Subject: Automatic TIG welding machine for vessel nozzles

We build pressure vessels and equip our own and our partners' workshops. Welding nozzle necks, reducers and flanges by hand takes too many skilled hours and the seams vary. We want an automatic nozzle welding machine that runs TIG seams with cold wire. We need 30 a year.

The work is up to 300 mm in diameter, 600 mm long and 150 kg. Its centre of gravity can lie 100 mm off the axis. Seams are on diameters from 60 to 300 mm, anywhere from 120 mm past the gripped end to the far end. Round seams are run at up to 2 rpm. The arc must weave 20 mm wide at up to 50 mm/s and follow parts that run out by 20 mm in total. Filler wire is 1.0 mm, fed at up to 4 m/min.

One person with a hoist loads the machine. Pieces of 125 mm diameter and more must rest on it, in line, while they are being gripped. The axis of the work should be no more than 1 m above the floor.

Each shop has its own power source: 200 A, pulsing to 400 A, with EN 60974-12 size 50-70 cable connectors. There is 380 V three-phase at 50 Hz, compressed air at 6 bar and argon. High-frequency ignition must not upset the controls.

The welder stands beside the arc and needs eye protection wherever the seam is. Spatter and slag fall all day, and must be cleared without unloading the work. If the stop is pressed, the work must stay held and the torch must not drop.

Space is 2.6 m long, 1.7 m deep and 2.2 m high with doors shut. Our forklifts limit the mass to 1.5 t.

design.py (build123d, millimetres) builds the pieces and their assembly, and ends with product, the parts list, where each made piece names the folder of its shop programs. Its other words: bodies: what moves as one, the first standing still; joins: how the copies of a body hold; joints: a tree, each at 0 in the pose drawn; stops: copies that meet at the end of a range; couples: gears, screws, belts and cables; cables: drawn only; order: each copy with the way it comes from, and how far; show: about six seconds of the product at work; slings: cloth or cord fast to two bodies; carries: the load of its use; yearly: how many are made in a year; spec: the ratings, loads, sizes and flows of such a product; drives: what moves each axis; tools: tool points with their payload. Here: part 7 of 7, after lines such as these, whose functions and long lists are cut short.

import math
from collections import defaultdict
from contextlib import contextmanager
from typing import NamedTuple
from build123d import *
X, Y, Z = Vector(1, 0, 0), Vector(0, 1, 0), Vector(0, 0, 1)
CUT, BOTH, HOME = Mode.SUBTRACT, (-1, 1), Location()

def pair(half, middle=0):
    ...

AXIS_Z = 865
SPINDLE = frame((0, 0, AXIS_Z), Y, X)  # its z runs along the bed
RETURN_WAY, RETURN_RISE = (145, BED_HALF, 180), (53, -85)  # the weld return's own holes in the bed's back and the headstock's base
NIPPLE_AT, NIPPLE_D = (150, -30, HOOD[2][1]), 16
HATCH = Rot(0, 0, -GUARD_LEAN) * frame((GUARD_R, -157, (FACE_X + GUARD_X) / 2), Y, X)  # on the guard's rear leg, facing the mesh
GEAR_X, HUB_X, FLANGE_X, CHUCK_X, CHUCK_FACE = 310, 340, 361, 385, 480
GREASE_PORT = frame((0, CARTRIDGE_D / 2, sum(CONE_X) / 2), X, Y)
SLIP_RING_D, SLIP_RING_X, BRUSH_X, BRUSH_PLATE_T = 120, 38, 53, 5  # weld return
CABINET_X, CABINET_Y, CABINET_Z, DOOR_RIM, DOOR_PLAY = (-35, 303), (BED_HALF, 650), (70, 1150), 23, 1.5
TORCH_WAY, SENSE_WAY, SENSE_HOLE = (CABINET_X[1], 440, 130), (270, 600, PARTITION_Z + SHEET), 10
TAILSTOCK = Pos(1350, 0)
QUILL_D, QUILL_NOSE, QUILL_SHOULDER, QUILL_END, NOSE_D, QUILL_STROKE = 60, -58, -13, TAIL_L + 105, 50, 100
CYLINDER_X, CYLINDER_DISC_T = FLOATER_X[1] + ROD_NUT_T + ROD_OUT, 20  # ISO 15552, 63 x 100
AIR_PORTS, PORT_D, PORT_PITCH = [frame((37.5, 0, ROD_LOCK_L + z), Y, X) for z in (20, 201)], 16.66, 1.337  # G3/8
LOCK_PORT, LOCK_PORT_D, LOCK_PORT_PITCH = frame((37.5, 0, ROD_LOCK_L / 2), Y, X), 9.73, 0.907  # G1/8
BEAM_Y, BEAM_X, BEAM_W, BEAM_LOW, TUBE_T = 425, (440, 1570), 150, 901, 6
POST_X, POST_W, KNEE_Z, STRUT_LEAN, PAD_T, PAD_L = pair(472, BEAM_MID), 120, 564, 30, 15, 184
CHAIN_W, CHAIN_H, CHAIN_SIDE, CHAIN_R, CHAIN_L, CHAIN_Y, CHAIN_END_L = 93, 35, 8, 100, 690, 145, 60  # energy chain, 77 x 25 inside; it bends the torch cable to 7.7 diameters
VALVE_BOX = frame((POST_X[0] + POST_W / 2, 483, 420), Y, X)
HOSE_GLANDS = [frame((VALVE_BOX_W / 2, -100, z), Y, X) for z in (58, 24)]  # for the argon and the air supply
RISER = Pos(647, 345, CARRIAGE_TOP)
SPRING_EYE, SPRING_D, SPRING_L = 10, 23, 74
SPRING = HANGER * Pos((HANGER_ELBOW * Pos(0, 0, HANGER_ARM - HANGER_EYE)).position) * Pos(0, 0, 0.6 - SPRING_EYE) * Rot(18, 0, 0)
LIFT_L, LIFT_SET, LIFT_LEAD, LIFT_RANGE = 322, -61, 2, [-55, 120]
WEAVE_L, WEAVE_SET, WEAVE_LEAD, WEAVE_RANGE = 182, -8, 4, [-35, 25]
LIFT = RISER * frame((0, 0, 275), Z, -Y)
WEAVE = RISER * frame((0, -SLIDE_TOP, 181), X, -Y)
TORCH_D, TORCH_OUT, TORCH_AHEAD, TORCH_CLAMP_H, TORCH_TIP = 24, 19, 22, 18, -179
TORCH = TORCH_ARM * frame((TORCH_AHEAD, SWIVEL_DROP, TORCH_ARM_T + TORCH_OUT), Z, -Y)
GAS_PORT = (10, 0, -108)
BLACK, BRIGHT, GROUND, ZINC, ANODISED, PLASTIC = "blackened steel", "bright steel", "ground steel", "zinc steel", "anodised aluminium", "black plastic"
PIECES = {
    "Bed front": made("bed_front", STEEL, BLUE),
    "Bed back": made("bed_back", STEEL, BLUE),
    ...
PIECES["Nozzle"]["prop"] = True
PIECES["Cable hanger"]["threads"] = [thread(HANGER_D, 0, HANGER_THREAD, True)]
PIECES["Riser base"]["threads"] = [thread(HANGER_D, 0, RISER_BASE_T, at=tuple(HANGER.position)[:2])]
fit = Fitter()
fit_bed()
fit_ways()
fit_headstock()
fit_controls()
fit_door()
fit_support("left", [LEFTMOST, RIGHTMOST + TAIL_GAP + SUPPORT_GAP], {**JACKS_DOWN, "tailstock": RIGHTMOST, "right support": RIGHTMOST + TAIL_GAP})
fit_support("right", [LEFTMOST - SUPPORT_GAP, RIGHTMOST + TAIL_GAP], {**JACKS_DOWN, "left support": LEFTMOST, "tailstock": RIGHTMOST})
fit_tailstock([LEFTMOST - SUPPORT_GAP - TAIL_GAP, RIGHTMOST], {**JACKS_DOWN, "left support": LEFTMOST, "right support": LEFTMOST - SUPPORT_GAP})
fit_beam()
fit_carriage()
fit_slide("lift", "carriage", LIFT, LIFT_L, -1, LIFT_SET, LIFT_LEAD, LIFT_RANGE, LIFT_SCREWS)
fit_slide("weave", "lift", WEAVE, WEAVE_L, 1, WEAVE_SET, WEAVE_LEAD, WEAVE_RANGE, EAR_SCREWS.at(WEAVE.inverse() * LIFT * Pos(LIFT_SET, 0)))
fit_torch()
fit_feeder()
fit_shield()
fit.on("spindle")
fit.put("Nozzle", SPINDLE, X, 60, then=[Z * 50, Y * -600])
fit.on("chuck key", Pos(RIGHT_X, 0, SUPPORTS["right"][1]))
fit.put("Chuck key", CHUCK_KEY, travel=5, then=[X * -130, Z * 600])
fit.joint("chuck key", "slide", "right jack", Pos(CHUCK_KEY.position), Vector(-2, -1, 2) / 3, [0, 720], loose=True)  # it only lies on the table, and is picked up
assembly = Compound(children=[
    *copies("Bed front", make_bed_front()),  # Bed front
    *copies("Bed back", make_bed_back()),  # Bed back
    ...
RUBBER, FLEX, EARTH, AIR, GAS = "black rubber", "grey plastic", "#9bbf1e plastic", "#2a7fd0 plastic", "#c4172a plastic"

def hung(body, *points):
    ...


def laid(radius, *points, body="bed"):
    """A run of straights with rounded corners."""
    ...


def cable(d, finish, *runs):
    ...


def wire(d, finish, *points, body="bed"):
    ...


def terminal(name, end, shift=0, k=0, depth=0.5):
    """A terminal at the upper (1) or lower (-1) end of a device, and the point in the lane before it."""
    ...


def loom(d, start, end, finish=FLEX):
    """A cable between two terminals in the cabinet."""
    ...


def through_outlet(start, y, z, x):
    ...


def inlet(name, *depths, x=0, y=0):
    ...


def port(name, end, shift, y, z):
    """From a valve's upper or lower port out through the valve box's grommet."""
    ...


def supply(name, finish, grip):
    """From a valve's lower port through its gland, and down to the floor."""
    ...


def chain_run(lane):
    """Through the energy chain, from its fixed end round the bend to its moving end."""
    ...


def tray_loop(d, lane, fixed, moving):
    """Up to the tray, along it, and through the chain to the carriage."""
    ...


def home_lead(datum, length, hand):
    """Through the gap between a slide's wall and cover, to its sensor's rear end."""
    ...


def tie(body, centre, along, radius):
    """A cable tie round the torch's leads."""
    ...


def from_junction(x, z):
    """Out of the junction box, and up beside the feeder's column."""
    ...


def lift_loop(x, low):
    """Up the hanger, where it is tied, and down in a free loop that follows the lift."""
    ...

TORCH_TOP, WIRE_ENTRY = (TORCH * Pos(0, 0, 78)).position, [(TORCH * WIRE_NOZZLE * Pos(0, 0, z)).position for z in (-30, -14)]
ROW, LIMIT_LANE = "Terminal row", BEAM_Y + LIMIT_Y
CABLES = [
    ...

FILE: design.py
    *[wire(4, FLEX, *through_outlet(terminal("PLC", -1, shift), 6 + 5 * k, 16 - 2 * k, 325), (335, 640, 170), (655, 700, 170), (655, 700, 430), *port(name, 1, -10, 10, 4 + 6 * k)[::-1])
      for k, (name, shift) in enumerate((("Gas valve", -30), ("Air valve", -20)))],
    wire(4, FLEX, *through_outlet(terminal("PLC", -1, -25, depth=0.3), 0, 8, 322), (330, 640, 162), (661, 700, 162), (661, 700, 424), *port("Pressure valve", 1, 0, 4, -3)[::-1]),
    wire(4, FLEX, *through_outlet(terminal("PLC", -1, -52), -6, -2, 322), (330, 640, 154), (667, 706, 154), (667, 706, 424), *port("Lock valve", 1, -8, 4, 6)[::-1]),
    # W38: the air regulator's pressure switch
    wire(3, FLEX, *through_outlet(terminal("PLC", 1, -36), -12, -8, 319), (327, 640, 146), (673, 712, 146), (673, 712, 430), *port("Air regulator", 1, 12, 10, 16)[::-1]),
    cable(12, RUBBER, tray_loop(12, "trunk", through_outlet(terminal(ROW, -1, 20), 14, 2, 360), [(800, 600, 1175), (863, 560, 1170), (863, 500, 1156), (863, 456, 1156)])),
    *[loom(6, terminal("Stepper driver", -1, 0, k), terminal(ROW, 1, 9 * k - 4)) for k in (1, 2)],
    loom(6, terminal("PLC", -1, -10), terminal(ROW, 1, -15)),
    # W30 to W34: on the carriage
    cable(6, RUBBER, from_junction(4, 4), hung("carriage", (741, 400, 1290)), hung("lift", (758, 315, 1345), (776, 266, 1368), (846, 256, 1369), (893, 255, 1376)),
          hung("carriage", (902, 265, 1424), (830, 285, 1551), (783, 300, 1660), (741, 314, 1693), (710, 314, 1688))),
    cable(6, RUBBER, from_junction(4, -4), lift_loop(739, 1290), hung("lift", (815, 345, 1305), (852, 312, 1325), (852, 287, 1325))),
    cable(3, RUBBER, from_junction(-2, 6), laid(12, (726, 380, 1300), (726, 380, 1525), *home_lead(LIFT, LIFT_L, -1), body="carriage")),
    cable(3, RUBBER, from_junction(-6, 4), lift_loop(733, 1330), laid(12, (735, 325, 1380), *home_lead(WEAVE, WEAVE_L, 1), body="lift")),
    wire(7, RUBBER, (799, 456, 1153), (799, 640, 1153), (700, 780, 1250), (575, 800, 1310), (525, 790, 1345), body="carriage"),
    cable(26, RUBBER, hung("carriage", (525, 790, 1345), (517, 825, 1385), (545, 880, 1490), (575, 900, 1575), (600, 865, 1610), (605, 827, 1612))),
    # the energy chain's two side bands
    *[cable(CHAIN_SIDE, PLASTIC, chain_run(lane)) for lane in pair((CHAIN_W - CHAIN_SIDE) / 2)],
    # welding circuit, on ways of its own: two brush leads of 35 mm2, and the torch cable of 50 mm2, which is sleeved from the carriage on, and hangs on a strap
    *[wire(12, RUBBER, *inlet("Return socket", 44, 150), (RETURN_WAY[0], 350, RETURN_WAY[2] + 7 * s), (RETURN_WAY[0], 150, RETURN_WAY[2] + 7 * s),
           *[(RETURN_RISE[0], RETURN_RISE[1] + 7 * s, z) for z in (RETURN_WAY[2] + 7 * s, 500)], (30, RETURN_RISE[1] + 7 * s, 780), (30, 185 * s, 780), (BRUSH_X, 185 * s, AXIS_Z), (BRUSH_X, 122 * s, AXIS_Z)) for s in BOTH],
    cable(13, RUBBER, tray_loop(13, "torch", [*inlet("Torch socket", 44, CABINET_Y[1] - TORCH_WAY[1]), (430, *TORCH_WAY[1:]), (430, 540, 330)], [(778, 540, 1225)])),
    cable(22, RUBBER, [["carriage", Vector(778, 540, 1225), Z]],
          hung("carriage", (758, 465, 1364), (764, 460, 1449), (797, 448, 1510), (861, 420, 1542), (895, 390, 1590), (900, 350, 1687), (922, 310, 1742), (966, 280, 1668), (996, 240, 1550), (1005, 190, 1410)),
          hung("lift", (982, 150, 1323), (921, 110, 1274)), hung("swivel", (822, 60, 1270), (735, -12, 1284), (685, -20, 1278), TORCH_TOP + Z * 8, TORCH_TOP)),

    cable(5, "white plastic", hung("carriage", (RISER * SPRING * Pos(0, 0, -3 * SPRING_EYE - SPRING_L)).position, (922, 310, 1752))),
    tie("carriage", (897, 385, 1585), (20, -35, 75), 22), tie("carriage", (832, 428, 1522), (64, -28, 32), 22), tie("swivel", (728, -12, 1272), (137, 80, -8), 24),
    # filler wire conduit
    cable(7, RUBBER, hung("carriage", (585, 463, 1533), (577, 400, 1540), (578, 295, 1535), (594, 240, 1512)), hung("weave", (620, 120, 1425)), hung("trim y", (608, -55, 1352), (618, -108, 1305)),
          hung("swivel", (640, -100, 1233), (668, -85, 1124), *WIRE_ENTRY)),
    # argon: supply, valve to the feeder's union, and from there along the torch cable
    supply("Gas valve", GAS, HOSE_GLANDS[0]),
    cable(6, GAS, tray_loop(6, "argon", [*port("Gas valve", 1, 8, 13, -4), (490, 660, 440), (490, 564, 520)], [(772, 564, 1215), (742, 500, 1260), (740, 490, 1440)]),
          hung("carriage", (769, 475, 1524), (835, 445, 1537), (872, 430, 1588), (828, 450, 1627), (767, 470, 1609), (735, 495, 1560), (730, 522, 1540))),
    cable(10, RUBBER, hung("carriage", (745, 522, 1480), (765, 470, 1490), (850, 405, 1518), (905, 375, 1575), (912, 335, 1680), (925, 296, 1725), (950, 265, 1655), (978, 228, 1548), (988, 180, 1412)),
          hung("lift", (968, 138, 1334), (912, 97, 1286)), hung("swivel", (815, 45, 1280), (715, -12, 1256), (690, -18, 1212), (700, -25, 1140), (712, -20, 1075), (700, -8, 1046), (TORCH * Pos(GAS_PORT)).position)),
    # air: supply, regulator to pressure valve, on to the air valve, and from there to both ends of the cylinder, in free loops from the right post
    supply("Air regulator", AIR, HOSE_GLANDS[1]),
    *[wire(6, AIR, *[(VALVE_BOX * Pos(u, v, 30)).position for u, v in run]) for run in (((80, 55), (80, 106), (-30, 106), (-30, 70)), ((-6, 70), (-6, 96), (34, 96), (34, 50)), ((-38, 48), (-75, 48), (-75, -23)))],
    *[cable(6, AIR, laid(22, *port("Air valve", -1, 8 * s, -2, 8 + 5 * s), (673, 651, 100 + 5 * s), (720, 290, 100 + 5 * s),
                         *[(POST_X[1] + POST_W / 2 + 7 + 3.5 * s, y, z) for y, z in ((290, 100 + 5 * s), (290, 330), (BEAM_Y, KNEE_Z), (BEAM_Y, 800), (375, 800), (375, 740))]),
            hung("bed", (1720 + 20 * s, 290, 510)), laid(22, (x, 110, 700), (x, 110, AXIS_Z), (x, 38, AXIS_Z), body="tailstock"))
      for s, x in zip(BOTH, [TAILSTOCK.position.X + CYLINDER_X + p.position.Z for p in AIR_PORTS])],
    # and from the lock valve to the rod lock, beside them
    cable(6, AIR, laid(22, *port("Lock valve", -1, 0, -10, -4), (664, 643, 85), (720, 290, 85),
                       *[(POST_X[1] + POST_W / 2 + 17, y, z) for y, z in ((290, 85), (290, 330), (BEAM_Y, KNEE_Z), (BEAM_Y, 800), (375, 800), (375, 740))]),
          hung("bed", (1690, 310, 480)),
          laid(22, *[(TAILSTOCK.position.X + CYLINDER_X + LOCK_PORT.position.Z, y, z) for y, z in ((110, 700), (110, AXIS_Z), (38, AXIS_Z))], body="tailstock")),
    # grease, from the nipple on the guard's hatch to the mesh, and from the one on the hood to the spindle bearings
    wire(4, "copper", *[(SPINDLE * HATCH * Pos(0, 0, -z)).position for z in (12, 140)]),
    wire(4, "white plastic", *[Vector(NIPPLE_AT) - Z * z for z in (12, 55)], *[(SPINDLE * GREASE_PORT * Pos(0, 0, z)).position for z in (55, 14)]),
]
SEAM_X = CHUCK_FACE + 264 - TORCH.position.X  # the flange's seam, from the torch
product = {
    "name": "Automatic nozzle welding machine",
    "yearly": 30,
    "pieces": PIECES,
    "bodies": fit.bodies,
    "joins": fit.joins,
    "joints": fit.joints,
    "couples": fit.couples,
    "stops": fit.stops,
    "slings": [["Left bellows-1", "bed", "carriage"], ["Right bellows-1", "bed", "carriage"]],  # pleated covers that fold and carry nothing
    "drives": [
        {"joint": "spindle", "by": ["Spindle motor-1", "Spindle motor shaft-1"], "rated": 480, "peak": 700, "speed": 12},  # 1.74 N m x 600 x 0.47; 2 rpm at 44 Hz
        {"joint": "carriage", "by": ["Feed motor-1", "Feed motor shaft-1"], "rated": 600, "peak": 1000, "speed": 33},
        {"joint": "lift", "by": ["Slide motor-1", "Slide motor rotor-1"], "rated": 900, "peak": 1400, "speed": 6},
        {"joint": "weave", "by": ["Slide motor-2", "Slide motor rotor-2"], "rated": 700, "peak": 1400, "speed": 50},
        {"joint": "wire feed", "by": ["Feeder case-1", "Feed roll-1"], "rated": 1.5, "peak": 3, "speed": 255},  # 4 m/min on a roll of 30
        {"joint": "quill", "by": ["Air cylinder-1", "Piston rod-1"], "rated": 1550, "peak": 1560, "speed": 50},  # bore 63 at the regulator's 5 bar
    ],
    "tools": [
        {"on": "Torch-1", "at": (TORCH * Pos(0, 0, TORCH_TIP)).position, "payload_kg": 3},
        {"on": "Chuck body-1", "at": [CHUCK_FACE, 0, AXIS_Z], "payload_kg": 150},
    ],
    # 380 V 3-phase, 2 A: W1 gland to isolator, W2 breaker C6, W3 and W4 two contactors in series, W5 inverter 1.5 A, W6 power supply; earth bar on the terminal row.
    # 24 V, 10 A, from the power supply: W8 terminal row, W9 PLC, W10 safety relay, W36 the spindle motor's fan 0.3 A.
    # Stopped 24 V, behind the contactors' fourth poles (W11 to W13): the three 4.2 A stepper drivers, the wire feeder's fuse, and (W37) the common of the PLC outputs that work the quill's valves.
    # 12 V and 3.3 V, 50 mA: made on the arc voltage board (W18 its supply, W19 its signal to the PLC). Its input is isolated, and comes over W20 from the fused sense filter beside the weld sockets.
    # Welding circuit, up to 400 A from a power source of its own (started over W21): torch socket, torch cable, work, chuck, spindle, slip ring, two brushes, return socket.
    # It shares no compartment or grommet with the controls. Motor, encoder, sensor and signal cables are screened, and earthed at the cabinet.
    # Spindle motor 0.8 A: inverter, W7 (set point W16), in closed loop on the motor's encoder, W35, from 0.02 to 2 rpm at the chuck. Spindle encoder: PLC counter, W25.
    # The worm holds the spindle, and the lead screw the lift: there are no brakes.
    # Feed motor 3 A: driver 1, W26. Lift motor 3 A: driver 2, trunk W29, junction box, W30. Weave motor 3 A: driver 3, W29, W31. Pulses from the PLC: W17.
    # Carriage limit sensors: PLC inputs, W27. Lift and weave home sensors: PLC inputs, W29, W32, W33. Wire feeder 1.7 A: its own driver, set by the PLC, W29, W34.
    # Gas, air, pressure and lock valves 0.2 A each: PLC outputs, W28. Air pressure switch: PLC input, W38. Touch panel: PLC port, W22. Buttons, selectors and lamp: PLC, W23.
    # The quill travels only while its button is held, at 0.6 bar (187 N less some 60 N of friction); a second press, with the centre seated, gives the 5 bar.
    # Stop button: two channels to the safety relay, W24, which drops both contactors (W14), opens the power source's start line, and tells the PLC (W15).
    # That cuts inverter, drivers, feeder and the quill's coils: the air valve springs to its closed centre, the quill halts, and clamped work stays held.
    # The lock valve vents with them, and the rod lock's spring grips. If the air fails, the PLC ends the arc, stops the spindle and shuts the lock valve.
    # Work that was clamped gets the quill's 5 bar again before the PLC opens the lock, and only then may the spindle turn.
    "cables": CABLES,
    "order": fit.order,
    "show": [
        {"move": {"lift": 60, "carriage": 330, "quill": QUILL_STROKE}, "seconds": 1.5},
        {"move": {"carriage": SEAM_X, "quill": 0}, "seconds": 1.2},
        {"move": {"lift": -54}, "seconds": 0.8},
        *[{"move": {"spindle": 47 * k, "weave": -10 * (k % 2), "wire feed": 180 * k}, "seconds": 0.4, "steady": True} for k in range(1, 9)],
        {"move": {"lift": 0}, "seconds": 0.6},
    ],
    "carries": [{"on": ["Chuck body-1", "Centre point-1"], "newtons": 1500}],
    "spec": {
        "grams": 1000000,
        "volts": 380,
        "watts": 500,
        "flows": [{"of": "argon", "bar": 0.5, "in": (TORCH * Pos(GAS_PORT) * Pos(-2, 0)).position, "out": (TORCH * Pos(2.5, 0, -170)).position}],
    },
}
